We build walking aids to order for clinics and single users. A rehabilitation clinic wants a powered lower-body exoskeleton, so that people with paralysed legs can walk on their own crutches with a helper behind them.

1. About 10 a year, each set up for one user.
2. Users up to 100 kg, with 470 mm from hip joint to knee joint in this series. Ordinary hand tools must adjust knee to underside of shoe from 510 to 565 mm, and the room between the hips from 355 to 410 mm. Shoes are EU 42 to 45.
3. Each hip and knee is powered: 110 N m at peak, 40 N m continuous, up to 100°/s.
4. Travel for walking and sitting: hip 95° forward and 15° back, knee 100°.
5. Heel shocks, or a drive that runs into the end of its travel, must not damage it.
6. If power or control fails, the user must not drop. The helper must then be able to lower them slowly onto a seat. Helper and user each need a stop within reach; the user's crutch grips are 22 mm tube.
7. Four hours on a charge at 70 W average, from 25.5 V batteries.
8. No more than 25 kg complete.
9. No wider than 780 mm at any setting, for 800 mm doors.
10. The helper may pull 500 N sideways on a handle, or lift user and frame by one handle.
11. Gaps that close as hips and knees move stay at 25 mm or more (fingers, ISO 13854).
12. Indoor use on dry, level floors.
13. Making cost about €35,000 each. Ten units must pay for any tooling.
14. We assemble in-house. Local suppliers sew, cast, mould, print, weld, bend tube, cut sheet, machine metal, finish surfaces and populate circuit boards.

The designer's answer:

**What a leg has to carry**

1. **Load cases.** The frame comes to about 28.9 kg, so standing on one leg puts (100 + 28.9) × 9.81 = 1,260 N through it. Rising from a seat apart, a straight leg held out level asks the most of a hip: about 6.6 kg m of limb and 4.1 kg m of frame, × 9.81 = 105 N m. That is only 5 N m under the 110 N m peak, with little to spare for heavy shoes, added guards or a drive below 72% efficiency, so it has to be tested. For rising from a seat I count on the user's arms and crutches.

**Four equal drives in a narrow thigh**

2. **Rotary drives, not screws along the thigh.** A screw on a 60 mm lever would need 110 / (0.06 × cos 55°) = 3.2 kN at both ends of the hip's 110° travel. A rotary reducer gives the same torque at every angle. I choose a flat strain wave unit, size 25, 100:1, rated 47 N m with a 110 N m peak. It has its own cross-roller bearing. One drive design serves all four joints, with a stop ring of its own for hip and knee, which helps the cost aim.

3. **The motor lies beside the joint.** A 90 mm flat motor gives about 0.92 N m at its 13 A limit. Straight onto the reducer that is 0.92 × 100 × 0.72 = 66 N m. A 24:40 toothed belt raises it to 110 N m. With the same reducer, a motor on the joint axis would have to be two thirds stronger, so heavier. At 100°/s the motor turns 100 / 6 × 167 = 2,780 rpm.

4. **Two plates make the thigh.** They are 3 mm 7075, 114 mm wide and 38 mm apart, with reducers and motors between them. A milled housing would turn most of a long block into chips; the cost aim favours laser-cut plates with small milled spacers. The price is a fixed 470 mm thigh.

**Shocks, end stops and falls**

5. **Buffers between drive and limb.** Each reducer turns a milled 7075 drum. The drum's tongue is pinned to the next block and rocks between two polyurethane buffers, 38 mm each side of the centre line. At 850 N/mm each they give 2 × 850 × 38² × π / 180 = 42,800 N mm, or 43 N m a degree. The tongue has 1 mm of play a side, 22 mm from its pin, so it meets metal at 2.6°, just above 110 N m. A rigid joint would pass each heel strike to the gear teeth.

6. **Stops and a slip clutch.** A lug on the drum meets horns on a fixed ring. The belt pulley is gripped between friction washers at 225 N: 2 × 0.3 × 225 × 12.5 mm = 1.7 N m. Most of the rotor's energy therefore goes into the washers, not the teeth.

7. **The brake sits on the reducer's input.** It is spring-applied at 1.3 N m, so 130 N m at the joint by ratio alone. It still holds if the belt breaks or the clutch slips; on the motor shaft it would not. For lowering, two buttons release hips and knees separately, and the shorted motor windings slow the descent.

**Feet, fit and back**

8. **Sprung ankles.** A powered ankle would add reducer, motor and brake, 1.67 kg, at 0.94 m from the hip. That is 15 N m more, and the level leg would pass 110 N m. Two coil springs, 10 N/mm at 34 mm, give 0.4 N m a degree. Solid stops act at 15° toes up and 25° toes down.

9. **Clamped settings.** Each pelvis arm slides in a grooved beam under two M8 screws. Each hip tilts 4° either way on an M16 bolt. The shin slides 80 mm under two M8 screws. The shin bar is cranked inward toward the foot.

10. **A flat back with two ribs.** A 3 mm 7075 plate carries batteries, electronics and vest. Two 8 mm ribs take a hip's torque from the beam up to the shoulder straps. The handles are 22 × 3 mm 6061 tube, built into the beam at their lower ends.

**Power and cables**

11. **Motor electronics on each thigh.** If they sat on the back, 19 conductors would cross each hip. With a board on the thigh, power, stop circuit, release lines and data need eight poles. The sleeved 6 mm cable flexes with every step; I treat it as a wearing part and give it a plug.

12. **Two stop channels.** The helper's button and a switch clamped to the user's crutch lie in series, each with two contacts. One channel feeds the brakes and enables the motor bridges, the other holds the power relays. Either alone removes the torque.

**Making, at ten sets a year**

- Thigh plates, back plate, soles and cloth battens: laser-cut 7075. Holes that need a fit or thread follow in a jig.
- Drums, stop rings, hip cores, pelvis arms, back ribs, shin parts, ankle forks and foot brackets: milled 7075. Inside corners get cutter radii.
- Beam, spacers, block cheeks, knee cores, cuff brackets, driver bases and handle mounts: milled 6061.
- Lids, pivot hubs, caps, seal cups and handle inserts: turned 6061. The cap's pilot, brake seat and bearing seat are cut in one chucking, so that they agree.
- Input shafts and clutch hubs: turned 42CrMo4.
- Covers, heel cups, battery cradles and cable guides: sintered PA12. Moulds could not pay for themselves on 10 to 40 pieces a year.
- Cuff shells: laser-cut and rolled 7075. Handles: tube bent soft, then aged. Switch bracket: bent 5052 sheet.
- Clutch plates: laser-cut stainless steel. Ankle springs: coiled spring steel, from a spring maker whom we still have to find. Circuit boards: FR4, populated by a supplier.
- Treads, insoles, pads, webbing and vest: cut from sheet or roll, then glued or sewn.
- Bought: reducers, motors, brakes, belts, pulleys, bearings, buffers, encoders, batteries, switches, buckles and fasteners.

**Assembly and service**

1. Build beam, arms, back plate, ribs, handles, main board, batteries and switches.
2. Build each reducer into its drum, and each brake and input shaft into its cap, on the bench.
3. Bolt both to the outer thigh plate. Add motors, clutches, belts, front spacers and driver box; set each clutch with a torque gauge.
4. Wire the thigh from behind, then close it with rear spacer, covers and inner plate.
5. Add hip and knee blocks, cuffs, shin slide, ankle and foot.
6. Hang each leg on its M16 bolt and plug in its cable.
7. Close the back, clamp on the vest, and glue pad and lining over the screw heads.

The driver board comes out at the front with the leg whole. A foot comes off when its clamp screw is out and its two pins are driven inward.

**Check against the brief**

- User's weight: to be tested at 1,260 N, first on the ankle forks' thin skins.
- User's size: met. Knee to shoe 498 to 578 mm, for 510 to 565; hip room 319 to 459 mm, for 355 to 410; hex keys set both. A thigh other than 470 mm needs new plates and rear spacers.
- Shoes 42 to 45: to be tested on the 297 × 116 mm sole.
- Torque: to be tested. 110 N m peak assumes 72% efficiency; 47 N m continuous depends on heat in the closed thigh.
- Speed: missed with low batteries. At 2,780 rpm the motor itself generates 291 rad/s × 0.92 / 13 = 20.6 V, which leaves 0.4 V for any load at the drives' 21 V cut-off. Field weakening, or a higher cut-off with larger packs, has to be worked out. With full batteries, to be tested under load.
- Travel: met. Hip 108° and 21°, for 95° and 15°; knee 112°, for 100°.
- Shocks and stops: missed at the ends of travel; heel shocks are to be tested. I estimate 285 N m at a stop in a full-speed runaway, well over the reducer's normal peak. Larger stops with buffers must keep this within the reducer's momentary limit, as rubber on the horns' small faces would be crushed; their size and stiffness have to be worked out. They only find room outside the drum, where they can catch fingers, so the guards named below must cover them.
- No drop: to be tested. The brakes set themselves without power; the load on a knee bent close to the seat has to be worked out against their 130 N m.
- Slow lowering: missed if both batteries are dead, since the brakes need current to release; a small reserve battery must feed the release circuit. With a broken belt no winding slows the joint, so that circuit must also reset the brake if a joint sinks too fast. A broken hip cable cuts the release lines, so each thigh needs a release and a reserve battery of its own. Otherwise to be tested; I estimate 7 to 19°/s.
- Stops within reach: met. The helper's button is on the user's back; the user's switch fits 22 mm grips, and its cord pulls out to 1.2 m, more than an arm's length.
- Four hours: to be tested. 2 × 25.5 × 5.7 / 70 = 4.15 h, with new batteries and little reserve. A 4% loss of capacity uses it up, so larger packs have to be considered.
- Mass: missed, about 28.9 kg before the changes that this list still asks for, which add to it. Reducers, motors and brakes alone take 6.7 kg; I keep the torque. The excess is over half of that, so I ask the clinic: may it stay, or may the peak torque fall?
- Width: met. 2 × (218 + 37 + 698 × sin 4° + 46) = 699 mm of the 780 allowed, at the knee covers.
- Handles: to be tested. I estimate 55 MPa from 500 N sideways. A lift on one gives 1,260 N × 60 mm / 753 mm³ = 100 MPa in the tube, against 240 at yield. A sudden lift doubles that to 200. A 1.5 mm wall would save 0.2 kg, but has only 464 mm³: 163 MPa, and 326 in a sudden lift.
- Finger gaps: missed at hip and knee. At the front of the hip the gap closes from about 24 mm at 90° to 2.5 mm at 108°. The upper front spacer and the cable socket must move down the thigh until 25 mm stays open; how far has to be worked out. Behind the bent knee the rear spacer stays about 27 mm from the buffer. But at both joints the plates' own edges still close on drum and buffer, so the front of the hip and the back of the knee need flexible guards. The ankle's stops are a nip too, and need one as well.
- Indoor use: met. Lids and lip seals close the reducers; the covers only keep out dust and hands.
- Cost: not costed; quotes must be added up against €35,000 before release. Equal drives, cut plates and printed covers serve it.

**Next steps**

1. Draw these changes into the model below, which has none of them yet.
2. Hold its release until the speed with low batteries is settled and the stops, release circuit, hip gap and the guards at hip, knee and ankle are in.
3. Get the clinic's answer on weight before drives are ordered.

design.py (build123d, millimetres) builds the pieces and their assembly, and ends with product, the parts list, where each made piece names the folder of its shop programs. Its other words: bodies: what moves as one, the first standing still; joins: how the copies of a body hold; joints: a tree, each at 0 in the pose drawn; stops: copies that meet at the end of a range; couples: gears, screws, belts and cables; springs: their two ends; order: each copy with the way it comes from, and how far; show: about six seconds of the product at work; bends: pressed aside as the other moves; carries: the load of its use; yearly: how many are made in a year; spec: the ratings, loads, sizes and flows of such a product; drives: what moves each axis; tools: tool points with their payload; balances: it walks, flies, swims or balances; harnesses: wires and cables with their ends, holds and runs, cut to length. Part 1 of 4:

FILE: design.py
"""Powered lower-body exoskeleton: four strain wave drives on shock buffers, sprung ankles, cuffs, vest and back unit.
The wearer faces -y, so the left leg stands at +x."""
from collections import defaultdict
from itertools import chain
from math import asin, atan2, cos, degrees, hypot, pi, radians, sin, tan

from build123d import *


# ---- Skeleton and pose
LEG_X = 218  # middle of each leg at the pelvis
THIGH = 470  # the plates are in one piece, so this length is fixed
SHIN = 472  # knee to ankle
TILT_Z = 178  # side tilt axis above the hip
TILT = 3  # both legs stand outward
LEAN = 2  # of the shins, when the ankle springs are even
POSE = {"left": (-1, -1 + LEAN), "right": (5, 5 + LEAN)}  # flexion of hip and knee
SIDES = {"left": 1, "right": -1}
RANGE = {"hip": (-21, 108), "knee": (-2, 112)}
TILT_MOST, GIVE = 4, 2.5  # side tilt of the hip, and the red springs' give
TOES_UP, TOES_DOWN, FOOT_TILT_MOST = 15, 25, 5
WIDTH_TRAVEL = (-33, 37)  # each arm: 320 to 460 between the hip blocks
SHIN_TRAVEL = (-48, 32)  # 510 to 590 from knee to sole
LIMB_KG, LIMB_CENTRE = {"thigh": 10, "shin": 4.65, "foot": 1.45}, 204  # of a 100 kg wearer, and how far below hip or knee it acts

# ---- Thigh
GAP = 19  # half the room between the plates
PLATE_T, PLATE_R = 3, 57
FACE = GAP + PLATE_T
SPACER_L, SPACER_T, SPACER_PITCH = 62, 10, 42
SPACER_Z = (-111, -367)
SPACER_CLIP = -25  # relief for the wires of the socket
REAR_BOSS_Z, REAR_END = (-92, -205, -315), -357  # it ends 31 clear of the bent knee's drum (ISO 13854, fingers)
REAR_BOSS, REAR_WEB = 12, 3
FRONT_SCREWS = [(SPACER_T / 2 - PLATE_R, z + k * SPACER_PITCH / 2) for z in SPACER_Z for k in (1, -1)]
REAR_SCREWS = [(PLATE_R - REAR_BOSS / 2, z) for z in REAR_BOSS_Z]
SPACER_SCREWS = FRONT_SCREWS + REAR_SCREWS
SOCKET_AT, SOCKET_EAR, SOCKET_D, SOCKET_BACK = (-71, -98), 14, 17, 11
PLUG_OUT, PLUG_UP = 27, 34  # where the cable leaves the angled plug
PLUG_SCREW = (0, 24)  # closes the plug's shell

# ---- Drive: Z outward along the joint, Y from the thigh toward the block
DRUM_R, DRUM_W = 70, 30
SHOULDER_X, SHOULDER_Y = 56, 80
TONGUE_W, ROCKER_Y, ROCKER_L, PIN_D = 28, 150, 50, 12
BUSH_D, BUSH_L, FLANGE_D, FLANGE_T = 14, 9, 20, 1  # flanged bush to ISO 3547, which comes oversize for its H7 seat
BUSH_BORE, BUSH_MANDREL = 12.04, 12.06  # once pressed in, each bush is burnished to this bore, so that its m6 pin turns freely
PRESS = 0.02  # holes for pressed dowels are reamed this much under size
RED_D, RED_X, RED_SQUEEZE = 36, 38, 0.3
RED_BORE, RED_PIN_L, RED_PIN_SEAT = 10, 18, 8
GEAR_D, GEAR_PILOT, GEAR_BORE = 110, 84, 61  # strain wave unit of size 25
GEAR_Z = (-14, 3, 8.4)  # its brim, the face of its outer ring and of its circular spline
GEAR_OUTER_PCD, GEAR_INNER_PCD, GEAR_SCREWS, GEAR_RATIO = 102, 76, 12, 100
WAVE_Z, WAVE_HUB_Z = (0.4, 7.4), (-1.6, 4.4)
LEDGE_D, LEDGE_Z, RECESS_D = 92, 12, 114
HOLLOW_R, HOLLOW_Z = (58, 67.5), 10  # lightening groove under the lid
TRACK_R, TRACK_T = (59, 67), 1.5  # encoder ring
HEAD_SCREWS = [(-5, -77), (5, -77)]  # read head
STOP_W, STOP_Y, STOP_Z, STOP_NECK_D = 12, (46.5, 53), (13.5, 18.5), 88  # the drum's lug and the faces that it meets
CLOCK_D, CLOCK_L, CLOCK_OUT, CLOCK_R = 3, 8, 2.5, {"hip": 37, "knee": 40}  # a stop ring fits its own joint only, and one way round
TAG_AT, TAG_D, GROMMET_AT, GROMMET_D = (0, 24), 7, (27, -80), 6  # way of the brake leads
CAP_TURN = {"hip": 180, "knee": 90}  # brings the brake's tags to the rear
LID_D, LID_Z, LID_BOSS_D, LID_SINK = 138, -18, 53, 9
COLLAR_D, COLLAR_Z, LID_GAP = 115, -9, 0.2  # the lid's collar is H7 on the gear unit, 5 deep; it stands clear of the drum
LID_WEB_R, LID_WEB, LID_BRIM = 45, 2.5, 1.5  # thinned inside the gear unit's outer ring and over the drum's groove
MAIN_BEARING, MAIN_Z = (25, 42, 9), -12  # 6905
TAIL_BEARING, TAIL_Z = (8, 16, 5), -10  # 688
NOSE_BEARING = (12, 21, 5)  # 6801
N7 = -0.01  # seats of the outer rings
FLOAT = 0.3  # end play at the hub: the outer plate alone locates drum and input shaft
HUB_D, HUB_Z, HUB_PILOT, HUB_PCD, HUB_SCREWS = 46, -13, 16, 37, 6
CAP_D, CAP_T, CAP_PILOT, CAP_LOW = 86, 4, 66, 17.5
BRAKE_D, BRAKE_L, BRAKE_PCD, BRAKE_Z = 56, 14, 49, 23
BRAKE_BORE, BRAKE_DISC_Z = 19, (11, 12.5)  # the magnet's face is the second shoulder of the 6801's outer ring
SEAL = (20, 26, 4)  # lip seal on the brake's hub
CUP_BORE, CUP_WALL, CUP_FLOOR, CUP_LAP = 60, 1, 8.8, 3  # keeps the gear's grease from the brake
SHAFT_D, SHAFT_END, SHAFT_FLAT = 12, 43.5, 4  # the flat lies this far from the axis
CLUTCH_D, CLUTCH_BORE, CLUTCH_T, CLUTCH_WEB = 30, 20, 1.5, (32, 35)  # slip clutch on the input pulley's web
FACING_T, CLUTCH_TOP, CLUTCH_SCREW_Z = 1, 35.7, 33.3  # its friction washers, the end of its hub and the hub's set screw
CLUTCH_THREAD, CLUTCH_THREAD_Z = (10, 0.75), 37
DISC_SPRING, DISC_FITTED = (10.2, 20, 0.5), 0.8  # DIN 2093 C 20, 1.15 high when free
KEY_W, KEY_L, KEY_Z, KEY_DEPTH = 4, 20, 10, 2.5  # DIN 6885 A
MOTOR_D, MOTOR_SHAFT, MOTOR_PILOT, MOTOR_PCD, MOTOR_TAB = 90, 10, 26, 44, 54
MOTOR_END, MOTOR_FLAT = 41, 4.5
MOTOR_Y, TENSION = -130.3, 6  # centres of a 357 mm belt, and the slots' travel
BELT_PITCH, BELT_W, BELT_T, BELT_Z = 3, 9, 1.2, 35.5  # HTD 3M
SMALL_TEETH, LARGE_TEETH = 24, 40
COVER_R, COVER_END_R, COVER_H, COVER_EDGE, COVER_SEAT, COVER_WALL, WALL = 50, 42, 24, 5, 5, 1.6, 2
COVER_SCREWS = [(k * x, y) for x, y in ((40, -48), (36, -110)) for k in (1, -1)]

# ---- Hip and knee blocks: X to the rear, Y away from the joint
BLOCK_X, CORE_W, CHEEK_T = 57, 30.6, 10
BLOCK = CORE_W / 2 + CHEEK_T
SEAT_Y, NOTCH_W, NOTCH_Y = 128, 30, 166
HIP_CHEEK_Y, HIP_TOP = 138, 202
WINDOW_Y, WINDOW_DEPTH = (150, 178), 35
KNEE_CHEEK_END, KNEE_END, KNEE_HEEL = 200, 212, 22
KNEE_SLOPE_Y = 152
HIP_SCREWS = [(k * x, y) for x, y in ((42, 150), (30, 194)) for k in (1, -1)]
KNEE_SCREWS, TENON_SCREWS = [(-42, 139), (42, 139)], [(-44, 189), (8, 189)]
SINK, POCKET, FLANGE_SINK = 3.5, 7.5, 0.8
CHEEK_PINS, CHEEK_PIN_D, CHEEK_PIN_L = [(-51, 144), (51, 144)], 4, 40  # through the core, they bring both bushes in line
TILT_BOLT = (16, 130)
TILT_RING = (18, 25, 1.5)  # hardened, DIN 988; its bore clears the fillet under the head
TILT_PIN_D, TILT_PIN_R, TILT_PIN_SEAT = 6, 15, 18  # stops of the side tilt
GUIDE_PITCH, GUIDE_OUT, GUIDE_ANGLE, CABLE_D = 44, 22, 38, 6
CORNER = 4.5  # milled inside corners

# ---- Driver box: Z forward from the plates' edges
BOX_W, BOX_L, BOX_H, BOX_EDGE, BOX_OUT, BOX_Z = 60, 120, 25, 4, 5, -269
BASE_T, LUG_L, LUG_H, LUG_Y = 3, 9, 10, 53
DRIVER_SIZE, BOARD_T, SLEEVE_L = (52, 110), 1.6, 12
DRIVER_HOLES = [(i * 20.5, k * 44) for i in (1, -1) for k in (1, -1)]
BOX_SCREWS, BOX_BLOCK = [(4.6, -15), (4.6, 15)], 5  # in each end of the cover, and the blocks that they go into

# ---- Shin and foot
WEB_Y, WEB_T, RIB_T, RIB_BACK, BLEND = -30, 12, 8, -10, 6.5
CRANK_X, CRANK_Z, LINK_END, CLAMP_T = -34, -315, -375, 16
CLAMP_Z, CLAMP_W = (-327, -363), 24  # the clamp's threads and their boss
SLIDE_W, SLIDE_T = 32, 10
ANKLE_W, ANKLE_L, ANKLE_HUB_D, ANKLE_HUB_L = 28, 40, 26, 26
FORK_W, FORK_L, FORK_FLOOR, FORK_UNDER, POST_T = 30, 120, 15, 8, 10
COIL_D, COIL_WIRE, COIL_TURNS, COIL_X, COIL_Y, COIL_SEAT, COIL_FREE = 25.5, 3.2, 9.5, 34, (-50, 15), 2, 80
FOOT_TILT_Z, FOOT_BASE_T, FOOT_LUG = 58, 8, 8
FOOT_PIN_D, FOOT_CLAMP_Z = 8, 33  # the foot tilts on two pins, and its clamp screw stands this far above them
FOOT_SLOT = (6, 8.6)  # travel and width of that screw's slot
DRIFT_X, DRIFT_SLOT = 36, (16, 8.6)  # the pins are driven into these windows to take the foot off
FOOT_GAP = 1.3  # closes at 5 degrees of tilt
FOOT_Z = FORK_UNDER + FOOT_GAP + FOOT_BASE_T
FOOT_SCREWS = [(k * 7, y) for k in (1, -1) for y in (-46, 0, 46)]
SOLE_W, SOLE_Y, SOLE_X, SOLE_T, TREAD_T, INSOLE_T = 116, (-215, 82), -70, 8, 4, 1.5  # shoes 42 to 45
SOLE_STEP_X = (-30, -55)  # the rear edge steps out from the ear to the heel
# Front and rear of each window, and how far its front and rear corner at the rim are drawn in
END_WINDOWS = [(-207, -174, 25, 0), (-166, -128, 0, 0), (32, 70, 0, 30)]
INNER_WINDOWS, OUTER_WINDOWS = [(-120, -56, 0, 0), (-48, 24, 0, 0)], [(-40, 24, 34, 0)]
INSTEP_SLOT = (22, 8)  # between centres, and width; it lies along the bracket's edge
FOOT_STRAP_W, FOOT_SLOT_X, FOOT_TAIL = 25, 49, 25
FOOT_STRAPS = {"Toe strap": (-147, 60), "Instep strap": (-27, 88)}  # place and height
HEEL_R, HEEL_H, HEEL_WALL, HEEL_EAR_T = 45, 40, 2.5, 4
HEEL_AT, HEEL_SCREW_R, HEEL_SCREWS = (SOLE_X, SOLE_Y[1] - SOLE_W / 2), 52.5, (34, 90, 146)

# ---- Cuffs: X from the bracket toward the limb
WEBBING, STRAP_W, STRAP_PITCH = 1.5, 40, 54
CUFF_L, CUFF_W, CUFF_T, CUFF_FLOOR, CUFF_PITCH, SHELL_PITCH = 114, 28, 18, 8, 30, 52
CUFF_AT = {"thigh": (-22, -330), "shin": (-9, -176)}
STRAP_R = {"thigh": 59, "shin": 52}
SHELL_T, SHELL_R, SHELL_WRAP, SHELL_CORNER, PAD_T, STRAP_PINCH = 2.5, 49, 52, 3.5, 6, 0.3
BUCKLE_ANGLE, BAR_D = {"thigh": 55, "shin": 45}, 5
FOLD = 18  # a strap's end that is sewn back on itself
BAR_X = {25: 19, 40: 30, 50: 35}  # half the distance between a buckle's bars, by webbing
HOOK_R = (BAR_D + WEBBING) / 2
TAIL_L, TAIL_LEAD = 120, 3  # the spare length of a leg strap, which runs back through its buckle
TAIL_DROOP, TAIL_FOLD, TAIL_FOLD_AT, TAIL_FOLD_R = 55, 165, 40, 1.5 * WEBBING  # it falls over on a slanting fold, and hangs

# ---- Vest: heights above the hips
VEST_T, VEST_X, VEST_FRONT, VEST_BACK, VEST_R, VEST_Z = 4, 158, -142, 107, 65, (160, 375)
FLAP_X, FLAP_R, FLAP_ANGLE, CHEST_BUCKLE_X, CHEST_W, CHEST_Z = -72, 18, 45, -10, 50, (205, 328)
CHEST_TAIL_OUT, KEEPER_W, BINDING_W, BINDING_T = 5.5, 20, 12, 1
SHOULDER_AT, SHOULDER_W, SHOULDER_T, SHOULDER_LEAN, STERNUM_W, STERNUM_TAIL = (132, 470), 55, 4, 18, 25, 70
ADJUSTER_AT, ADJUSTER_BAR = 40, 9
BATTEN_X, BATTEN_Z, BATTEN_W, BATTEN_T = 84, (224, 290, 346), 20, 2
STRAP_CLAMP_Y, STRAP_CLAMP_PITCH = {"Shoulder strap": 17, "Shoulder webbing": -34}, 22  # along the strap
CLOTH_SQUEEZE = 0.25  # of its thickness, under battens and clamps
BACK_PAD_T, LINING_T = 8, 1

# ---- Pelvis and back
BACK_Y, BACK_T, BACK_WAIST, BACK_TOP = 110, 3, 252, 512
ARM_H, ARM_T, ARM_END, ARM_INSIDE = 44, 12, 34, 14
ARM_SCREWS = (44, 68)
BEAM_L, BEAM_LIP, BEAM_WEB, SLIDE_PLAY = 310, 11, 6, 0.2
BEAM_T = ARM_T + SLIDE_PLAY + BEAM_WEB
LIP_Z = [TILT_Z + k * (ARM_H + BEAM_LIP) / 2 for k in (-1, 1)]
BEAM_SCREWS = [(x, z) for x in (-50, 50) for z in LIP_Z]
BACK_RIB_X, BACK_RIB_T, BACK_RIB_H, BACK_RIB_Z = 119, 8, 38, (272, 320, 390, 462)
HANDLE_D, HANDLE_WALL, HANDLE_X, HANDLE_Z, HANDLE_OUT, HANDLE_R = 22, 3, 140, (TILT_Z, 465), 100, 44
MOUNT_W, MOUNT_T, MOUNT_D, MOUNT_H, MOUNT_PITCH = 30, 6, 28, 22, 18  # the socket that holds a handle on the beam
INSERT_L, INSERT_RIM, HANDLE_PIN_D, HANDLE_PIN_AT = 22, 2, 4, 15  # in its upper end; a pin lies this far from each end of the tube
CRUTCH_Z, CRUTCH_BOX, CRUTCH_PITCH, CRUTCH_LUG, CORD_X = 400, (32, 42, 26), 32, 5, 24  # the wearer's stop switch, and where its cord leaves
EAR_T = 5  # of what is screwed to the back plate
MAIN_SIZE, MAIN_Z_AT, STANDOFF_L = (170, 80), 295, 12
MAIN_HOLES = [(x, k * 35) for x in (-80, 0, 80) for k in (1, -1)]
PACK, PACK_AT, PACK_PLAY, CRADLE_PITCH = (70, 132, 40), (68, 422), 0.6, 148
FOAM, FOAM_ROOM = (60, 12, 3), 2
PANEL_W, PANEL_L, PANEL_H, PANEL_T, PANEL_FOOT, PANEL_Z = 44, 104, 59, 2, 16, 421
PANEL_PITCH, STOP_BUTTON_Y = PANEL_L + PANEL_FOOT + 2, 24
# Places, hole and depth of each control; the stop button's hole is the 22 mm one of IEC 60947-5-1
CONTROLS = {"Stop button": ([(0, STOP_BUTTON_Y)], 22.3, 26), "Key switch": ([(-7, -11)], 16.2, 26), "Charge socket": ([(12, -11)], 8.2, 14),
            "Release button": ([(-10, -33), (10, -33)], 12.2, 18)}
HOOD_W, HOOD_Z, HOOD_H = 228, (216, 510), 62
HOOD_SCREWS = [(k * 20, z) for k in (1, -1) for z in (228, 498)]
CLIP_ARM, CLIP_T = 11, 1
CLIP_H = CABLE_D / 2 + CLIP_T
BACK_CLIP, ARM_CLIP = (94, 228), (104, 0)
CORD_CLIP, CORD_D = (94, 259), 4.8

PITCH = {3: 0.5, 4: 0.7, 5: 0.8, 6: 1, 8: 1.25, 16: 2}
CORE = {3: 2.5, 4: 3.3, 5: 4.2, 6: 5, 8: 6.8, 16: 14}
CLEAR = {3: 3.4, 4: 4.5, 5: 5.5, 6: 6.6}
WASHER_T = {4: 0.8, 8: 1.6}
ALONG_X, ALONG_Y = Plane.YZ, Plane.ZX  # points on them are (y, z) and (z, x)

ANKLE_X = CRANK_X - SLIDE_T / 2
ANKLE_H = FOOT_TILT_Z * cos(radians(TILT)) + FOOT_Z + SOLE_T + TREAD_T
LEG_DROP = TILT_Z + THIGH * cos(radians(POSE["left"][0])) + SHIN * cos(radians(LEAN))
HIP_Z = ANKLE_H + LEG_DROP * cos(radians(TILT)) - ANKLE_X * sin(radians(TILT)) - TILT_Z


# ================================================================ Features
def polar(r, angle, centre=(0, 0)):
    return centre[0] + r * cos(radians(angle)), centre[1] + r * sin(radians(angle))


def circle_of(pcd, count, turn=0, centre=(0, 0)):
    """A bolt circle that straddles its Y axis."""
    return [polar(pcd / 2, 90 + turn + (k + 0.5) * 360 / count, centre) for k in range(count)]


def outline(*corners):
    """A polygon; a third number rounds that corner."""
    with BuildSketch(mode=Mode.PRIVATE) as sketch:
        points = [c[:2] for c in corners]
        area = sum(a[0] * b[1] - a[1] * b[0] for a, b in zip(points, points[1:] + points[:1]))
        Polygon(*(points if area > 0 else points[::-1]), align=None)
        for x, y, radius in (c for c in corners if len(c) > 2 and c[2]):
            fillet(sketch.vertices().sort_by_distance((x, y, 0))[0], radius)
    return sketch.sketch


def oblong(x0, x1, y0, y1, radius=0):
    return outline((x0, y0, radius), (x1, y0, radius), (x1, y1, radius), (x0, y1, radius))


def pear(r0, r1, y):
    """Two circles, the second at y, and their tangents."""
    lean = degrees(asin((r0 - r1) / y))
    with BuildSketch(mode=Mode.PRIVATE) as sketch:
        with BuildLine():
            a = ThreePointArc(polar(r0, lean), (0, r0), polar(r0, 180 - lean))
            b = ThreePointArc(polar(r1, 180 - lean, (0, y)), (0, y - r1), polar(r1, lean, (0, y)))
            Line(a @ 1, b @ 0)
            Line(b @ 1, a @ 0)
        make_face()
    return sketch.sketch


def pad(sketch, z0, z1, plane=Plane.XY, mode=Mode.ADD):
    extrude(plane.offset(z0) * sketch, z1 - z0, dir=plane.z_dir, mode=mode)


def pocket(sketch, z0, z1, plane=Plane.XY):
    pad(sketch, z0, z1, plane, Mode.SUBTRACT)


def posts(points, d, z0, z1, plane=Plane.XY, mode=Mode.ADD):
    with Locations(*[plane.location * Pos(x, y, (z0 + z1) / 2) for x, y in points]):
        Cylinder(d / 2, abs(z1 - z0), mode=mode)


def holes(points, d, z0, z1, plane=Plane.XY):
    posts(points, d, z0, z1, plane, Mode.SUBTRACT)


def blind_threads(points, d, mouth, end, plane=Plane.XY):
    """Tapped from mouth to end, drilled three pitches deeper."""
    holes(points, d, mouth, end, plane)
    holes(points, CORE[d], mouth, end + 3 * PITCH[d] * (1 if end > mouth else -1), plane)


def slots(points, length, width, angle, z0, z1, plane=Plane.XY):
    with BuildSketch(mode=Mode.PRIVATE) as sketch:
        with Locations(*points):
            SlotCenterToCenter(length, width, rotation=angle)
    pocket(sketch.sketch, z0, z1, plane)


def turned(profile, mode=Mode.ADD):
    """Revolves (radius, z) corners about Z."""
    revolve(Plane.XZ * outline(*profile), Axis.Z, mode=mode)


def ring(r0, r1, z0, z1, mode=Mode.ADD):
    turned([(r0, z0), (r1, z0), (r1, z1), (r0, z1)], mode)


def lead_in(d, z, way, at=(0, 0), plane=Plane.XY, size=0.5):
    """Chamfers the mouth of a bore that opens along way."""
    with Locations(plane.location * Pos(*at, z - way * size / 2)):
        Cone(*(d / 2, d / 2 + size)[::way], size, mode=Mode.SUBTRACT)


def straights(course):
    """The straight runs (from, to, heading) of a band led round (x, y, radius) in turn; + bends left, 0 is an end."""
    runs = []
    for (x0, y0, r0), (x1, y1, r1) in zip(course, course[1:]):
        heading = degrees(atan2(y1 - y0, x1 - x0) - asin((r1 - r0) / hypot(x1 - x0, y1 - y0)))
        runs.append((polar(r0, heading - 90, (x0, y0)), polar(r1, heading - 90, (x1, y1)), heading))
    return runs


def band(course, thickness, width):
    """Webbing or sheet along a course, its width along Z."""
    runs = straights(course)
    with BuildSketch(mode=Mode.PRIVATE) as sketch:
        with BuildLine():
            for side in (90, -90):
                edges = [Line(polar(thickness / 2, h + side, a), polar(thickness / 2, h + side, b)) for a, b, h in runs]
                for first, second in zip(edges, edges[1:]):
                    TangentArc(first @ 1, second @ 0, tangent=first % 1)
            for end, heading in ((runs[0][0], runs[0][2]), runs[-1][1:]):
                Line(polar(thickness / 2, heading + 90, end), polar(thickness / 2, heading - 90, end))
        make_face()
    pad(sketch.sketch, -width / 2, width / 2)


def leaving(bend, heading, length):
    """The end of a course, that far along the tangent of its last bend (negative: before its first)."""
    return (*polar(length, heading, polar(bend[2], heading - 90, bend)), 0)


def webbing(course, width, thickness=WEBBING):
    with BuildPart() as p:
        band(course, thickness, width)
    return p.part


CENTRE = [(0, 0)]


# ================================================================ Thigh
def clock(joint):
    """The stop ring's gap is centred on the joint's range."""
    return sum(RANGE[joint]) / 2


def at_both(points):
    """Points of a drive, at hip and knee of a thigh plate."""
    return [*points, *[(x, -THIGH - y) for x, y in points]]


def thigh_plate():
    with BuildSketch(mode=Mode.PRIVATE) as sketch:
        with Locations((0, -THIGH / 2)):
            SlotCenterToCenter(THIGH, 2 * PLATE_R, rotation=90)
        with Locations(*SPACER_SCREWS):
            Circle(CLEAR[5] / 2, mode=Mode.SUBTRACT)
    return sketch.sketch


def make_outer_plate():
    y, z = SOCKET_AT
    with BuildPart() as p:
        pad(thigh_plate(), 0, PLATE_T)
        pad(oblong(y, -PLATE_R, z - SOCKET_EAR, z + SOCKET_EAR), 0, PLATE_T)
        posts([SOCKET_AT], 2 * SOCKET_EAR, 0, PLATE_T)
        holes([SOCKET_AT], SOCKET_D + 0.3, 0, PLATE_T)
        holes(at_both(CENTRE), CAP_PILOT + 0.3, 0, PLATE_T)
        for joint, centre in zip(RANGE, at_both(CENTRE)):
            holes(circle_of(GEAR_INNER_PCD, GEAR_SCREWS, clock(joint), centre), CLEAR[4], 0, PLATE_T)
            holes([polar(CLOCK_R[joint], clock(joint) + (270 if joint == "hip" else 90), centre)], CLOCK_D + 0.2, 0, PLATE_T)
        slots(at_both([(0, MOTOR_Y)]), TENSION, MOTOR_PILOT + 0.4, 90, 0, PLATE_T)
        slots(at_both(circle_of(MOTOR_PCD, 4, 0, (0, MOTOR_Y))), TENSION, CLEAR[4], 90, 0, PLATE_T)
        holes(at_both(HEAD_SCREWS), CLEAR[3], 0, PLATE_T)
        holes(at_both(COVER_SCREWS), 3, 0, PLATE_T)
        holes(at_both([GROMMET_AT]), GROMMET_D, 0, PLATE_T)
        holes(box_screws(), CLEAR[4], 0, PLATE_T)
    return p.part


def box_screws():
    return [(LUG_H / 2 + 0.5 - PLATE_R, BOX_Z + k * LUG_Y) for k in (1, -1)]


def cuff_screws(limb):
    y, z = CUFF_AT[limb]
    return [(y, z + k * CUFF_PITCH / 2) for k in (1, -1)]


def make_inner_plate():
    with BuildPart() as p:
        pad(thigh_plate(), 0, PLATE_T)
        holes(at_both(CENTRE), HUB_PILOT, 0, PLATE_T)
        holes(at_both(circle_of(HUB_PCD, HUB_SCREWS)) + box_screws(), CLEAR[4], 0, PLATE_T)
        holes(cuff_screws("thigh"), 6.4, 0, PLATE_T)  # for M5 clinch nuts
    return p.part


def front_spacer(clip):
    with BuildPart() as p:
        Box(SPACER_T, SPACER_L, 2 * GAP)
        for k in (1, -1):
            blind_threads([(0, SPACER_PITCH / 2), (0, -SPACER_PITCH / 2)], 5, k * GAP, k * (GAP - 11))
        pocket(oblong(-15, 15, 3 - GAP, GAP - 3, CORNER), SPACER_T / 2, 2 - SPACER_T / 2, ALONG_X)
        if clip:
            holes([(SPACER_CLIP, 0)], 4, -SPACER_T, SPACER_T, ALONG_X)
    return p.part


def make_upper_spacer():
    return front_spacer(clip=True)


def make_lower_spacer():
    return front_spacer(clip=False)


def make_rear_spacer():
    """Closes the back of the thigh."""
    edge = []
    for z in REAR_BOSS_Z:
        top, bottom = z + REAR_BOSS / 2, z - REAR_BOSS / 2
        edge += [(-REAR_WEB, top, BLEND), (-REAR_BOSS, top, 2), (-REAR_BOSS, bottom, 2), (-REAR_WEB, bottom, BLEND)]
    with BuildPart() as p:
        pad(outline((0, edge[0][1]), *edge[1:], (-REAR_WEB, REAR_END, 1), (0, REAR_END, 1)), -GAP, GAP)
        for k in (1, -1):
            blind_threads([(-REAR_BOSS / 2, z) for z in REAR_BOSS_Z], 5, k * GAP, k * (GAP - 11))
    return p.part


# ================================================================ Drive
def make_drum():
    """The shoulders are solid, since they pass under the plates' edges."""
    half, tongue = DRUM_W / 2, TONGUE_W / 2
    lug = oblong(-STOP_W / 2, STOP_W / 2, STOP_Y[0], RECESS_D / 2 + 1, 0.5)
    with BuildPart() as p:
        with BuildSketch() as side:
            Circle(DRUM_R)
            Rectangle(2 * SHOULDER_X, SHOULDER_Y, align=(Align.CENTER, Align.MIN))
            Rectangle(TONGUE_W, ROCKER_Y, align=(Align.CENTER, Align.MIN))
            with Locations((0, ROCKER_Y)):
                Circle(tongue)
            roots = [v for v in side.vertices() if 1 < v.Y < SHOULDER_Y - 1 or (abs(v.X) < tongue + 1 and 1 < v.Y < SHOULDER_Y + 1)]
            fillet(roots, CORNER + 1)
        extrude(amount=half, both=True)
        holes(CENTRE, GEAR_D + 0.02, -half, GEAR_Z[1])  # H7 on the gear unit's outer ring
        holes(CENTRE, 2 * HOLLOW_R[1], -half, COLLAR_Z + LID_GAP)
        lead_in(GEAR_D + 0.02, COLLAR_Z + LID_GAP, -1)
        holes(CENTRE, LEDGE_D, -half, half)
        with BuildSketch(Plane.XY.offset(LEDGE_Z)) as recess:
            Circle(RECESS_D / 2)
            add(lug, mode=Mode.SUBTRACT)
            fillet(recess.vertices().group_by(Axis.Y)[-1], 3.2)
        extrude(amount=half, mode=Mode.SUBTRACT)
        pad(lug, LEDGE_Z, STOP_Z[1])
        ring(*HOLLOW_R, -half, HOLLOW_Z, Mode.SUBTRACT)
        ring(*TRACK_R, half - TRACK_T, half, Mode.SUBTRACT)
        pocket(oblong(4 - tongue, tongue - 4, DRUM_R + 4, ROCKER_Y - 12, CORNER), 3 - half, half)
        holes(circle_of(GEAR_OUTER_PCD, GEAR_SCREWS), 4, GEAR_Z[1], LEDGE_Z)
        holes([(0, ROCKER_Y)], PIN_D - PRESS, -half, half)
        holes([(0, RED_X), (0, -RED_X)], RED_BORE - PRESS, SHOULDER_Y - RED_PIN_SEAT - 1, SHOULDER_Y, ALONG_Y)
    return p.part


def lid_profile():
    """It is centred and seated on the gear unit alone. The bearing goes in from outside, and is shut in between the lid's lip and the hub."""
    seat, lip, floor = (MAIN_BEARING[1] + N7) / 2, MAIN_Z + MAIN_BEARING[2], HUB_Z + 0.5
    collar, boss, top, brim = COLLAR_D / 2, LID_BOSS_D / 2, lip + 1.5, -DRUM_W / 2 - LID_GAP
    return {"outside": [(boss - 0.5, top), (boss, top - 0.5), (boss, COLLAR_Z), (collar, COLLAR_Z), (collar, brim), (LID_D / 2, brim),
                        (LID_D / 2, LID_Z)],
            "seat": [(HUB_D / 2 + 1, LID_Z), (HUB_D / 2 + 1, floor), (seat + 0.5, floor), (seat, floor + 0.5), (seat, lip), (seat - 1.5, lip),
                     (seat - 1.5, top)]}


def make_drum_lid():
    screws, boss, bore, web = circle_of(GEAR_OUTER_PCD, GEAR_SCREWS), LID_BOSS_D / 2, GEAR_D / 2 + 0.01, LID_Z + LID_WEB
    with BuildPart() as p:
        turned(chain(*lid_profile().values()))
        turned([(boss, COLLAR_Z), (boss, web), (LID_WEB_R, web), (LID_WEB_R, GEAR_Z[0]), (bore, GEAR_Z[0]), (bore, COLLAR_Z - 0.5),
                (bore + 0.5, COLLAR_Z)], Mode.SUBTRACT)
        ring(COLLAR_D / 2, HOLLOW_R[1], LID_Z + LID_BRIM, COLLAR_Z, Mode.SUBTRACT)
        holes(screws, CLEAR[4], LID_Z, GEAR_Z[0])
        for at in screws:
            lead_in(CLEAR[4], LID_Z, -1, at, size=(LID_SINK - CLEAR[4]) / 2)  # ISO 10642 M4
    return p.part


def hub_profile():
    journal, seat, top, pilot = MAIN_BEARING[0] / 2, (TAIL_BEARING[1] + N7) / 2, MAIN_Z + MAIN_BEARING[2], HUB_PILOT / 2 - 0.03
    return {"pilot": [(4, -FACE), (pilot - 0.5, -FACE), (pilot, 0.5 - FACE), (pilot, -GAP), (HUB_D / 2, -GAP)],
            "journal": [(HUB_D / 2, HUB_Z), (journal + 1.5, HUB_Z), (journal + 1.5, MAIN_Z - FLOAT), (journal, MAIN_Z - FLOAT), (journal, top - 0.5),
                        (journal - 0.5, top)],
            "seat": [(seat + 0.4, top), (seat, top - 0.4), (seat, TAIL_Z), (seat - 1, TAIL_Z), (seat - 1, TAIL_Z - 2), (4, TAIL_Z - 2)]}


def make_pivot_hub():
    with BuildPart() as p:
        turned(chain(*hub_profile().values()))
        holes(circle_of(HUB_PCD, HUB_SCREWS), 4, -GAP, MAIN_Z - 1)
    return p.part


def cap_profile():
    seat, top, pilot, nest = (NOSE_BEARING[1] + N7) / 2, BRAKE_Z + NOSE_BEARING[2], CAP_PILOT / 2 - 0.03, BRAKE_D / 2 + 0.03
    spigot, low = CUP_BORE / 2 - 0.03, CAP_LOW - CUP_LAP
    return {"pilot": [(spigot - 0.4, low), (spigot, low + 0.4), (spigot, CAP_LOW), (pilot - 0.4, CAP_LOW), (pilot, CAP_LOW + 0.4), (pilot, FACE),
                      (CAP_D / 2, FACE)],
            "boss": [(CAP_D / 2, FACE + CAP_T), (seat + 3.5, FACE + CAP_T), (seat + 3.5, top + 1)],
            "seats": [(seat - 1.2, top + 1), (seat - 1.2, top), (seat, top), (seat, BRAKE_Z + 0.4), (seat + 0.4, BRAKE_Z), (nest, BRAKE_Z),
                      (nest, low + 0.5), (nest + 0.5, low)]}


def make_input_cap():
    with BuildPart() as p:
        turned(chain(*cap_profile().values()))
        holes(circle_of(GEAR_INNER_PCD, GEAR_SCREWS), CLEAR[4], FACE, FACE + CAP_T)
        holes(circle_of(BRAKE_PCD, 3), CLEAR[3], FACE, FACE + CAP_T)
        holes([TAG_AT], TAG_D, FACE, FACE + CAP_T)
    return p.part


def cup_profile():
    seat, r, under, low = SEAL[1] / 2, CUP_BORE / 2, CUP_FLOOR - CUP_WALL, CUP_FLOOR - SEAL[2]
    return {"outside": [(seat + 2, low), (seat + 2, under), (r + CUP_WALL, under), (r + CUP_WALL, CAP_LOW)],
            "inside": [(r, CAP_LOW), (r, CUP_FLOOR), (seat + 0.4, CUP_FLOOR), (seat, CUP_FLOOR - 0.4), (seat, low)]}


def make_seal_cup():
    with BuildPart() as p:
        turned(chain(*cup_profile().values()))
    return p.part


def shaft_profile():
    tail, r, top, nose = TAIL_BEARING[0] / 2, SHAFT_D / 2, TAIL_Z + TAIL_BEARING[2], BRAKE_Z + NOSE_BEARING[2]
    tight, free, thread = (SHAFT_D + 0.01) / 2, r - 0.01, CLUTCH_THREAD[0] / 2  # m5 under the bearing, g6 under the clutch's hub
    return {"tail": [(0, TAIL_Z), (tail - 0.5, TAIL_Z), (tail, TAIL_Z + 0.5), (tail, top + FLOAT), (tail + 1, top + FLOAT), (tail + 1, top + 1.5),
                     (r + 1.5, top + 1.5)],
            "nose": [(r + 1.5, WAVE_HUB_Z[0]), (tight, WAVE_HUB_Z[0]), (tight, nose), (free, nose + 1), (free, CLUTCH_TOP - 0.5), (r - 0.5, CLUTCH_TOP),
                     (thread, CLUTCH_TOP), (thread, SHAFT_END - 0.5), (thread - 0.5, SHAFT_END), (0, SHAFT_END)]}


def make_input_shaft():
    r = SHAFT_D / 2
    with BuildPart() as p:
        turned(chain(*shaft_profile().values()))
        slots([(0, KEY_Z)], KEY_L - KEY_W, KEY_W, 90, r - KEY_DEPTH, r, ALONG_X)
        pocket(oblong(SHAFT_FLAT, r, -r, r), BELT_Z - BELT_W / 2, SHAFT_END)
    return p.part


def clutch_hub_profile():
    """Its boss bears on the nose bearing's inner ring; the pulley turns on its journal when the clutch slips."""
    bore, boss, journal, r = SHAFT_D / 2, SHAFT_D / 2 + 1.3, CLUTCH_BORE / 2 - 0.02, CLUTCH_D / 2
    foot, face = BRAKE_Z + NOSE_BEARING[2], CLUTCH_WEB[0] - FACING_T
    return {"journal": [(journal - 0.3, CLUTCH_TOP), (journal, CLUTCH_TOP - 0.3), (journal, face), (r, face)],
            "boss": [(r, face - CLUTCH_T), (boss, face - CLUTCH_T), (boss, foot)],
            "bore": [(bore, foot), (bore, CLUTCH_TOP - 0.3), (bore + 0.3, CLUTCH_TOP)]}


def make_clutch_hub():
    with BuildPart() as p:
        turned(chain(*clutch_hub_profile().values()))
        holes([(0, CLUTCH_SCREW_Z)], 3, 0, CLUTCH_BORE / 2, ALONG_X)
    return p.part


def make_clutch_plate():
    """It slides on the shaft's flat. The disc spring presses it with 225 N: 1.7 N m on two faces, at a friction of 0.3."""
    with BuildPart() as p:
        posts(CENTRE, CLUTCH_D, 0, CLUTCH_T)
        with BuildSketch():
            Circle(CLUTCH_THREAD[0] / 2 + 0.1)
            split(bisect_by=ALONG_X.offset(SHAFT_FLAT + 0.1), keep=Keep.BOTTOM)
        extrude(amount=CLUTCH_T, mode=Mode.SUBTRACT)
    return p.part


def make_disc_spring():
    bore, d, thickness = DISC_SPRING
    with BuildPart() as p:
        turned([(d / 2, 0), (d / 2, thickness), (bore / 2 + 0.5, DISC_FITTED), (bore / 2, DISC_FITTED), (bore / 2, DISC_FITTED - thickness),
                (d / 2 - 0.5, 0)])
    return p.part


def stop_ring(joint):
    """Spaces the gear unit off the plate. The drum's lug runs between its two horns, and meets them flat: 72 MPa at 110 N m."""
    span, half = RANGE[joint][1] - RANGE[joint][0], STOP_W / 2 + 0.05
    horn = [(half, 40), (half, STOP_Y[1]), (half + 7, STOP_Y[1] - 1), (30, 30)]
    with BuildPart() as p:
        posts(CENTRE, STOP_NECK_D, GEAR_Z[2] - 1.5, GAP)
        with BuildSketch(Plane.XY.offset(STOP_Z[0])) as horns:
            Circle(STOP_NECK_D / 2)
            for k in (1, -1):
                add(outline(*[(k * x, y) for x, y in horn]), rotation=-k * span / 2)
            fillet([v for v in horns.vertices() if hypot(v.X, v.Y) < STOP_NECK_D / 2 + 0.1 and abs(v.Y) > 0.01], 2.6)
        extrude(amount=GAP - STOP_Z[0])
        holes(CENTRE, CAP_PILOT, 0, GAP)
        holes(CENTRE, GEAR_PILOT + 0.04, 0, GEAR_Z[2])
        holes(circle_of(GEAR_INNER_PCD, GEAR_SCREWS), CLEAR[4], 0, GAP)
        holes([(0, -CLOCK_R[joint])], CLOCK_D - PRESS, 0, GAP)
    return p.part


def make_hip_stop_ring():
    return stop_ring("hip")


def make_knee_stop_ring():
    return stop_ring("knee")


def make_belt_cover():
    with BuildPart() as room:
        pad(pear(COVER_R - COVER_WALL, COVER_END_R - COVER_WALL, MOTOR_Y), 0, COVER_H - COVER_WALL)
        fillet(room.edges().group_by(Axis.Z)[-1], COVER_EDGE - COVER_WALL)
    with BuildPart() as p:
        pad(pear(COVER_R, COVER_END_R, MOTOR_Y), 0, COVER_H)
        fillet(p.edges().group_by(Axis.Z)[-1], COVER_EDGE)
        add(room.part, mode=Mode.SUBTRACT)
        posts(COVER_SCREWS, 9.6, 0, COVER_H - 1.2)
        holes(COVER_SCREWS, CLEAR[3], 0, COVER_H)
        holes(COVER_SCREWS, 6.6, COVER_SEAT, COVER_H)
    return p.part


def make_flexspline():
    """Silk-hat flexspline on the outer ring of the unit's cross-roller bearing."""
    r, z, race = GEAR_BORE / 2, GEAR_Z[0], GEAR_PILOT / 2 + 0.05
    with BuildPart() as p:
        turned([(r, z + 0.6), (race, z + 0.6), (race, z), (GEAR_D / 2, z), (GEAR_D / 2, GEAR_Z[1]), (race, GEAR_Z[1]), (race, -0.95),
                (race + 3, -0.95), (race + 3, -7.05), (race, -7.05), (race, z + 1.4), (r + 0.8, z + 1.4), (r + 0.8, WAVE_Z[1]), (r, WAVE_Z[1])])
        holes(circle_of(GEAR_OUTER_PCD, GEAR_SCREWS), CLEAR[4], z, GEAR_Z[1])
    return p.part


def make_circular_spline():
    with BuildPart() as p:
        ring(GEAR_BORE / 2 + 1, GEAR_PILOT / 2, GEAR_Z[0] + 3, GEAR_Z[2])
        ring(GEAR_PILOT / 2, GEAR_PILOT / 2 + 3, -7, -1)
        holes(circle_of(GEAR_INNER_PCD, GEAR_SCREWS), 4, GEAR_Z[2] - 9, GEAR_Z[2])
    return p.part


def keyed_bore(z0, z1):
    holes(CENTRE, SHAFT_D + 0.03, z0, z1)
    lead_in(SHAFT_D + 0.03, z0, -1, size=0.3)
    pocket(oblong(0, SHAFT_D / 2 + 1.8, -KEY_W / 2 - 0.01, KEY_W / 2 + 0.01), z0, min(z1, KEY_Z + KEY_L / 2 + 0.5))


def make_wave_generator():
    (low, high), (foot, dish), r = WAVE_Z, WAVE_HUB_Z, GEAR_BORE / 2 - 0.05
    with BuildPart() as p:
        turned([(0, foot), (12, foot), (12, low), (r, low), (r, high), (22, high), (22, dish), (0, dish)])
        keyed_bore(*WAVE_HUB_Z)
    return p.part


def make_key():
    with BuildPart() as p:
        with BuildSketch(ALONG_X):
            SlotOverall(KEY_L, KEY_W, rotation=90)
        extrude(amount=KEY_W)
    return p.part


def make_brake():
    with BuildPart() as p:
        ring(BRAKE_BORE / 2, BRAKE_D / 2, BRAKE_Z - BRAKE_L, BRAKE_Z)
        chamfer(p.edges().filter_by(GeomType.CIRCLE).group_by(Edge.length)[-1], 0.5)
        holes(CENTRE, 43, BRAKE_DISC_Z[0] - 0.1, BRAKE_DISC_Z[1] + 0.1)
        holes(CENTRE, SEAL[0] + 1, BRAKE_Z - BRAKE_L, BRAKE_DISC_Z[0])
        holes(circle_of(BRAKE_PCD, 3), 3, BRAKE_Z - 6, BRAKE_Z)
        posts([TAG_AT], TAG_D - 0.4, BRAKE_Z, FACE + CAP_T + 1)  # insulator with the solder tags
    return p.part


def make_brake_rotor():
    with BuildPart() as p:
        posts(CENTRE, SEAL[0], WAVE_HUB_Z[1], BRAKE_DISC_Z[0])
        posts(CENTRE, 42, *BRAKE_DISC_Z)
        posts(CENTRE, BRAKE_BORE - 1, BRAKE_DISC_Z[1], BRAKE_Z - 1)
        posts(CENTRE, SHAFT_D + 2.6, BRAKE_Z - 1, BRAKE_Z)
        keyed_bore(WAVE_HUB_Z[1], BRAKE_Z)
    return p.part


def make_motor_stator():
    with BuildPart() as p:
        posts(CENTRE, MOTOR_PILOT, -7, GAP + 2)
        posts(CENTRE, 60, 12, GAP)
        posts(CENTRE, MOTOR_D, 11, 12.6)  # Hall sensor board
        pad(oblong(-18, 18, -MOTOR_TAB, 0, 2), 11, 12.6)
        pad(oblong(-16, 16, -MOTOR_TAB, -MOTOR_D / 2 - 2), 3, 11)
        posts(CENTRE, MOTOR_D - 13, -7, 8)  # laminations and winding
        holes(CENTRE, MOTOR_SHAFT + 0.04, -7, GAP + 2)
        holes(circle_of(MOTOR_PCD, 4), 4, GAP - 6.5, GAP)
    return p.part


def make_motor_rotor():
    r, shaft = MOTOR_D / 2, MOTOR_SHAFT / 2
    with BuildPart() as p:
        turned([(0, -12), (r, -12, 2), (r, 10), (r - 6, 10), (r - 6, -10), (9, -10), (9, -7.05), (shaft, -7.05), (shaft, GAP + 2.05),
                (shaft + 2, GAP + 2.05), (shaft + 2, GAP + 3), (shaft, GAP + 3), (shaft, MOTOR_END - 0.5), (shaft - 0.5, MOTOR_END), (0, MOTOR_END)])
        pocket(oblong(MOTOR_FLAT, shaft, -shaft, shaft), BELT_Z - BELT_W / 2, MOTOR_END)
    return p.part


def pulley_r(teeth):
    return teeth * BELT_PITCH / (2 * pi) - 0.38


def flanged_pulley(teeth):
    r, half = pulley_r(teeth), BELT_W / 2 + 0.5
    with BuildSketch(mode=Mode.PRIVATE) as toothed:
        Circle(r)
        with PolarLocations(r - 0.3, teeth):
            Circle(0.9, mode=Mode.SUBTRACT)
    pad(toothed.sketch, BELT_Z - half, BELT_Z + half)
    for k in (1, -1):
        posts(CENTRE, 2 * r + 4, BELT_Z + k * half, BELT_Z + k * (half + 1))


def make_motor_pulley():
    with BuildPart() as p:
        flanged_pulley(SMALL_TEETH)
        holes(CENTRE, MOTOR_SHAFT + 0.02, 0, SHAFT_END)
        holes([(0, BELT_Z)], 3, 0, pulley_r(SMALL_TEETH) + 1, ALONG_X)
    return p.part


def make_input_pulley():
    with BuildPart() as p:
        flanged_pulley(LARGE_TEETH)
        holes(CENTRE, CLUTCH_BORE, 0, SHAFT_END)
        holes(CENTRE, CLUTCH_D + 1, 0, CLUTCH_WEB[0])
        holes(CENTRE, CLUTCH_D + 1, CLUTCH_WEB[1], SHAFT_END)
    return p.part


def make_belt():
    large, small = pulley_r(LARGE_TEETH), pulley_r(SMALL_TEETH)
    with BuildPart() as p:
        pad(pear(large + BELT_T, small + BELT_T, MOTOR_Y), -BELT_W / 2, BELT_W / 2)
        pocket(pear(large, small, MOTOR_Y), -BELT_W / 2, BELT_W / 2)  # teeth left off
    return p.part


def make_encoder_ring():
    return sleeve(2 * TRACK_R[0] + 0.1, 2 * TRACK_R[1] - 0.2, TRACK_T)


def make_read_head():
    with BuildPart() as p:
        pad(oblong(-9, 9, -82, -TRACK_R[0]), DRUM_W / 2 + 0.4, GAP)
        pad(oblong(-9, 9, -82, -DRUM_R - 2), GAP - 7, GAP)
        holes(HEAD_SCREWS, 3, GAP - 7, GAP)
    return p.part


def make_red_spring():
    """850 N/mm: the pair gives 43 N m a degree, and the tongue meets the notch only above the drive's 110 N m."""
    # 50 long when free, and squeezed to 48 in a vice; drawn near that length and without its bulge
    return sleeve(RED_BORE + 0.2, RED_D, SEAT_Y - SHOULDER_Y + 2 * RED_SQUEEZE)


# ================================================================ Hip and knee blocks
def notch():
    """The drum's tongue rocks in it, and stops on its walls."""
    half = NOTCH_W / 2
    return [(-BLOCK_X, SEAT_Y), (-half, SEAT_Y), (-half, NOTCH_Y, 12), (half, NOTCH_Y, 12), (half, SEAT_Y), (BLOCK_X, SEAT_Y)]


def make_hip_core():
    bolt, half = TILT_BOLT[0], CORE_W / 2
    with BuildPart() as p:
        pad(outline(*notch(), (BLOCK_X, HIP_TOP, 2), (-BLOCK_X, HIP_TOP, 2)), -half, half)
        holes(HIP_SCREWS, 6, -half, half)
        holes(CHEEK_PINS, CHEEK_PIN_D - PRESS, -half, half)
        for k in (1, -1):
            pocket(oblong(k * 20, k * 35, SEAT_Y + 7, NOTCH_Y, CORNER), -half, half)
        pocket(oblong(-23, 23, HIP_TOP - 12.5, HIP_TOP - 3, CORNER), -half, half)
        holes([(TILT_Z, 0)], bolt + 0.5, -BLOCK_X, BLOCK_X, ALONG_X)
        holes([(TILT_Z, 0)], TILT_RING[1] + 0.5, -BLOCK_X, bolt + TILT_RING[2] - BLOCK_X, ALONG_X)
        holes([(TILT_Z + k * TILT_PIN_R, 0) for k in (1, -1)], TILT_PIN_D - PRESS, BLOCK_X - TILT_PIN_SEAT - 1, BLOCK_X, ALONG_X)
    return p.part


def cheek_holes(screws):
    holes(screws, CLEAR[6], 0, CHEEK_T)
    holes(screws, 11.5, CHEEK_T - SINK, CHEEK_T)
    holes([(0, ROCKER_Y)], BUSH_D, 0, CHEEK_T)
    holes([(0, ROCKER_Y)], FLANGE_D + 0.5, 0, FLANGE_SINK)
    holes(CHEEK_PINS, CHEEK_PIN_D + 0.02, 0, (CHEEK_PIN_L - CORE_W) / 2 + 1)


def make_hip_cheek():
    with BuildPart() as p:
        pad(oblong(-BLOCK_X, BLOCK_X, HIP_CHEEK_Y, HIP_TOP, 2), 0, CHEEK_T)
        cheek_holes(HIP_SCREWS)
        holes([(k * GUIDE_PITCH / 2, ROCKER_Y) for k in (1, -1)], 4, 0, CHEEK_T)
        pocket(oblong(4 - BLOCK_X, BLOCK_X - 4, ROCKER_Y + 12, HIP_TOP - 15, CORNER), 0, POCKET)
    return p.part


def make_right_knee_cheek():
    with BuildPart() as p:
        pad(outline((-BLOCK_X, SEAT_Y), (BLOCK_X, SEAT_Y), (BLOCK_X, KNEE_SLOPE_Y), (KNEE_HEEL, KNEE_CHEEK_END), (-BLOCK_X, KNEE_CHEEK_END)), 0, CHEEK_T)
        cheek_holes(KNEE_SCREWS + TENON_SCREWS)
        holes([(y, -z) for y, z in cuff_screws("shin")], 5, 0, CHEEK_T)
        pocket(outline((13, 149, CORNER), (54, 149, CORNER), (30, 182, CORNER), (13, 182, CORNER)), 0, POCKET)
    return p.part


def make_left_knee_cheek():
    right = make_right_knee_cheek()
    with BuildPart() as p:
        mirror(right, Plane.XY)
    return p.part

def make_knee_core():
    top, bottom = WINDOW_Y
    back = WINDOW_DEPTH - BLOCK_X
    rear = BLOCK_X + (KNEE_HEEL - BLOCK_X) * (bottom - KNEE_SLOPE_Y) / (KNEE_CHEEK_END - KNEE_SLOPE_Y)
    with BuildPart() as p:
        pad(outline(*notch(), (BLOCK_X, KNEE_SLOPE_Y), (rear, bottom), (back, bottom), (back, top, CORNER + 1), (-BLOCK_X, top)), -CORE_W / 2, CORE_W / 2)
        holes(KNEE_SCREWS, 6, -CORE_W / 2, CORE_W / 2)
        holes(CHEEK_PINS, CHEEK_PIN_D - PRESS, -CORE_W / 2, CORE_W / 2)
        hollow = [(20, SEAT_Y + 7), (35, SEAT_Y + 7), (35, 147), (53, 151), (36, bottom - 4), (20, bottom - 4)]
        pocket(outline(*[(*at, CORNER) for at in hollow]), -CORE_W / 2, CORE_W / 2)
    return p.part


def make_cable_guide():
    """X outward from the cheek; the hip cable snaps into its barrel."""
    way = Plane((GUIDE_OUT, 0, 0), x_dir=(0, 0, 1), z_dir=(*polar(1, GUIDE_ANGLE - 90), 0))
    with BuildPart() as p:
        pad(oblong(-GUIDE_PITCH / 2 - 6, GUIDE_PITCH / 2 + 6, -7, 7, 5), 0, 4, ALONG_X)
        pad(oblong(-6, 3, -4, 4, 1.5), 0, GUIDE_OUT, ALONG_X)
        posts(CENTRE, CABLE_D + 6, -8, 12, way)
        holes(CENTRE, CABLE_D, -14, 12, way)
        pocket(oblong(-2.5, 2.5, -8, 0), -8, 12, way)
        holes([(k * GUIDE_PITCH / 2, 0) for k in (1, -1)], CLEAR[4], 0, 4, ALONG_X)
    return p.part


def make_hip_socket():
    """M17 x 1, with its leads potted in; Z outward from the plate."""
    with BuildPart() as p:
        posts(CENTRE, SOCKET_D, -SOCKET_BACK, 11)
        with BuildSketch():
            RegularPolygon(10.5, 6, major_radius=False)
        extrude(amount=3)
    return p.part


def make_hip_plug():
    # Only the coupling nut turns on the socket's thread; it is drawn as one with the body
    with BuildPart() as p:
        posts(CENTRE, 21, 3, 14)
        pad(outline((-11, 13, 2), (-11, 37, 3), (24, 37, 3), (16, 13, 2)), -10, 10, ALONG_X)
        posts([(PLUG_OUT, 0)], 12, 10, PLUG_UP, ALONG_Y)
        holes(CENTRE, SOCKET_D, 3, 12)
        for k in (1, -1):
            holes([PLUG_SCREW], 6.5, k * 8, k * 10, ALONG_X)
            posts([PLUG_SCREW], 5.5, k * 8, k * 9.8, ALONG_X)
            holes([PLUG_SCREW], 2.5, k * 8.5, k * 10, ALONG_X)
    return p.part


# ================================================================ Driver box
def make_driver_base():
    x, y = BOX_W / 2 - WALL - 0.3, BOX_L / 2 - WALL - 0.1
    with BuildPart() as p:
        pad(oblong(BOX_OUT - x, BOX_OUT + x, -y, y, 3), 0, BASE_T)
        for k in (1, -1):
            pad(oblong(-GAP, GAP, k * LUG_Y - LUG_L / 2, k * LUG_Y + LUG_L / 2), -LUG_H, 0)
            for z, u in BOX_SCREWS:
                pad(oblong(u - 4, u + 4, k * y, k * (y - BOX_BLOCK)), 0, z + 3.4)
        for k in (1, -1):
            blind_threads([(i * LUG_Y, -LUG_H / 2 - 0.5) for i in (1, -1)], 4, k * GAP, k * (GAP - 9), ALONG_X)
        pocket(oblong(BOX_OUT - 14, BOX_OUT + 13, -46, 46, CORNER), 0, BASE_T)
        holes([(BOX_OUT + u, v) for u, v in DRIVER_HOLES], 3, 0, BASE_T)
        holes(BOX_SCREWS, 3, -y, y, ALONG_Y)
    return p.part


def make_driver_cover():
    x, y = BOX_W / 2, BOX_L / 2
    with BuildPart() as room:
        pad(oblong(WALL - x, x - WALL, WALL - y, y - WALL, 3), 0, BOX_H - WALL)
        chamfer(room.edges().group_by(Axis.Z)[-1], BOX_EDGE - 1.2)
    with BuildPart() as p:
        pad(oblong(-x, x, -y, y, 3 + WALL), 0.5, BOX_H)
        chamfer(p.edges().group_by(Axis.Z)[-1], BOX_EDGE)
        add(room.part, mode=Mode.SUBTRACT)
        holes([(z, u - BOX_OUT) for z, u in BOX_SCREWS], CLEAR[3], -y, y, ALONG_Y)
    return p.part


def board(size, screws):
    with BuildPart() as p:
        pad(oblong(-size[0] / 2, size[0] / 2, -size[1] / 2, size[1] / 2), 0, BOARD_T)
        holes(screws, 3.2, 0, BOARD_T)
    return p.part


def make_driver_board():
    return board(DRIVER_SIZE, DRIVER_HOLES)


# ================================================================ Shin and foot
def make_left_shin_link():
    """A bar of cross section, cranked in toward the ankle, with a tenon for the knee block and a boss for the slide's clamp."""
    top, rib, back = -KNEE_END, CRANK_X + RIB_T, CRANK_X + CLAMP_T
    run_out = CRANK_Z + (top - CRANK_Z) * (back - rib) / (RIB_T - rib)
    with BuildPart() as p:
        pad(oblong(-BLOCK, BLOCK, -BLOCK_X, KNEE_HEEL), top, -KNEE_CHEEK_END)
        pad(oblong(-CORE_W / 2, CORE_W / 2, -BLOCK_X, KNEE_HEEL), top, -WINDOW_Y[1])
        root = [(top, -BLOCK), (top + 1, -BLOCK), (top + 1, BLOCK), (top, BLOCK)]
        web = outline(*root, (top, 19, BLEND), (CRANK_Z, back, 40), (LINK_END, back, 3), (LINK_END, CRANK_X), (top - 55, CRANK_X, 40))
        pad(web, WEB_Y - WEB_T / 2, WEB_Y + WEB_T / 2, ALONG_Y)
        fin = outline(*root, (top, RIB_T, BLEND), (CRANK_Z, rib, 40), (LINK_END, rib), (LINK_END, CRANK_X), (CRANK_Z, CRANK_X), (top, 0, BLEND))
        pad(fin, -BLOCK_X, RIB_BACK, ALONG_Y)
        boss = outline((top, RIB_T), (run_out, back, 40), (LINK_END, back, 3), (LINK_END, CRANK_X), (CRANK_Z, CRANK_X), (top, 0))
        pad(boss, WEB_Y - CLAMP_W / 2, WEB_Y + CLAMP_W / 2, ALONG_Y)
        holes([(y, -z) for y, z in TENON_SCREWS], 6, -BLOCK, BLOCK, ALONG_X)
        pocket(oblong(-36, 0, -KNEE_CHEEK_END + 2, -WINDOW_Y[1] - 4, BLEND), 3 - CORE_W / 2, BLOCK, ALONG_X)
        holes([(WEB_Y, z) for z in CLAMP_Z], 8, CRANK_X, 0, ALONG_X)
    return p.part


def make_right_shin_link():
    left = make_left_shin_link()
    with BuildPart() as p:
        mirror(left, Plane.YZ)
    return p.part


def make_shin_slide():
    """About the ankle; its arms bear on the springs, and their ends stop on the posts of the fork.
    The hub sets two bushes 18 apart: 1000 N on the middle of the sole presses them with 40 MPa."""
    half, seat, arm, front, rear = ANKLE_HUB_D / 2, COIL_Y[1], FORK_L / 2 - 1, WEB_Y - SLIDE_W / 2, WEB_Y + SLIDE_W / 2
    low, high = SHIN + CLAMP_Z[1] + SHIN_TRAVEL[0], SHIN + CLAMP_Z[0] + SHIN_TRAVEL[1]

    def lug(x):
        return [(x - 4, seat, 2.6), (x - 4, seat - 6, 1), (x + 4, seat - 6, 1), (x + 4, seat, 2.6)]

    foot = [(-arm, seat + 10, 4), (-arm, seat, 1), *lug(-COIL_X), (-half, seat, CORNER), (-half, 0, 0), (half, 0, 0), (half, seat, CORNER),
            *lug(COIL_X), (arm, seat, 1), (arm, seat + 8, 4)]
    leaning = [(*polar(y, 90 - LEAN, polar(x, -LEAN)), r) for x, y, r in foot]
    with BuildPart() as p:
        pad(outline((front, seat + 26, 10), *leaning, (rear, seat + 36, 20), (rear, high + 11, 8), (front, high + 11, 8)), -SLIDE_T / 2, SLIDE_T / 2)
        posts(CENTRE, ANKLE_HUB_D, -ANKLE_HUB_L / 2, ANKLE_HUB_L / 2)
        slots([(WEB_Y, (low + high) / 2)], high - low, 8.1, 90, -SLIDE_T / 2, SLIDE_T / 2)
        holes(CENTRE, BUSH_D, -ANKLE_HUB_L / 2, ANKLE_HUB_L / 2)
    return p.part
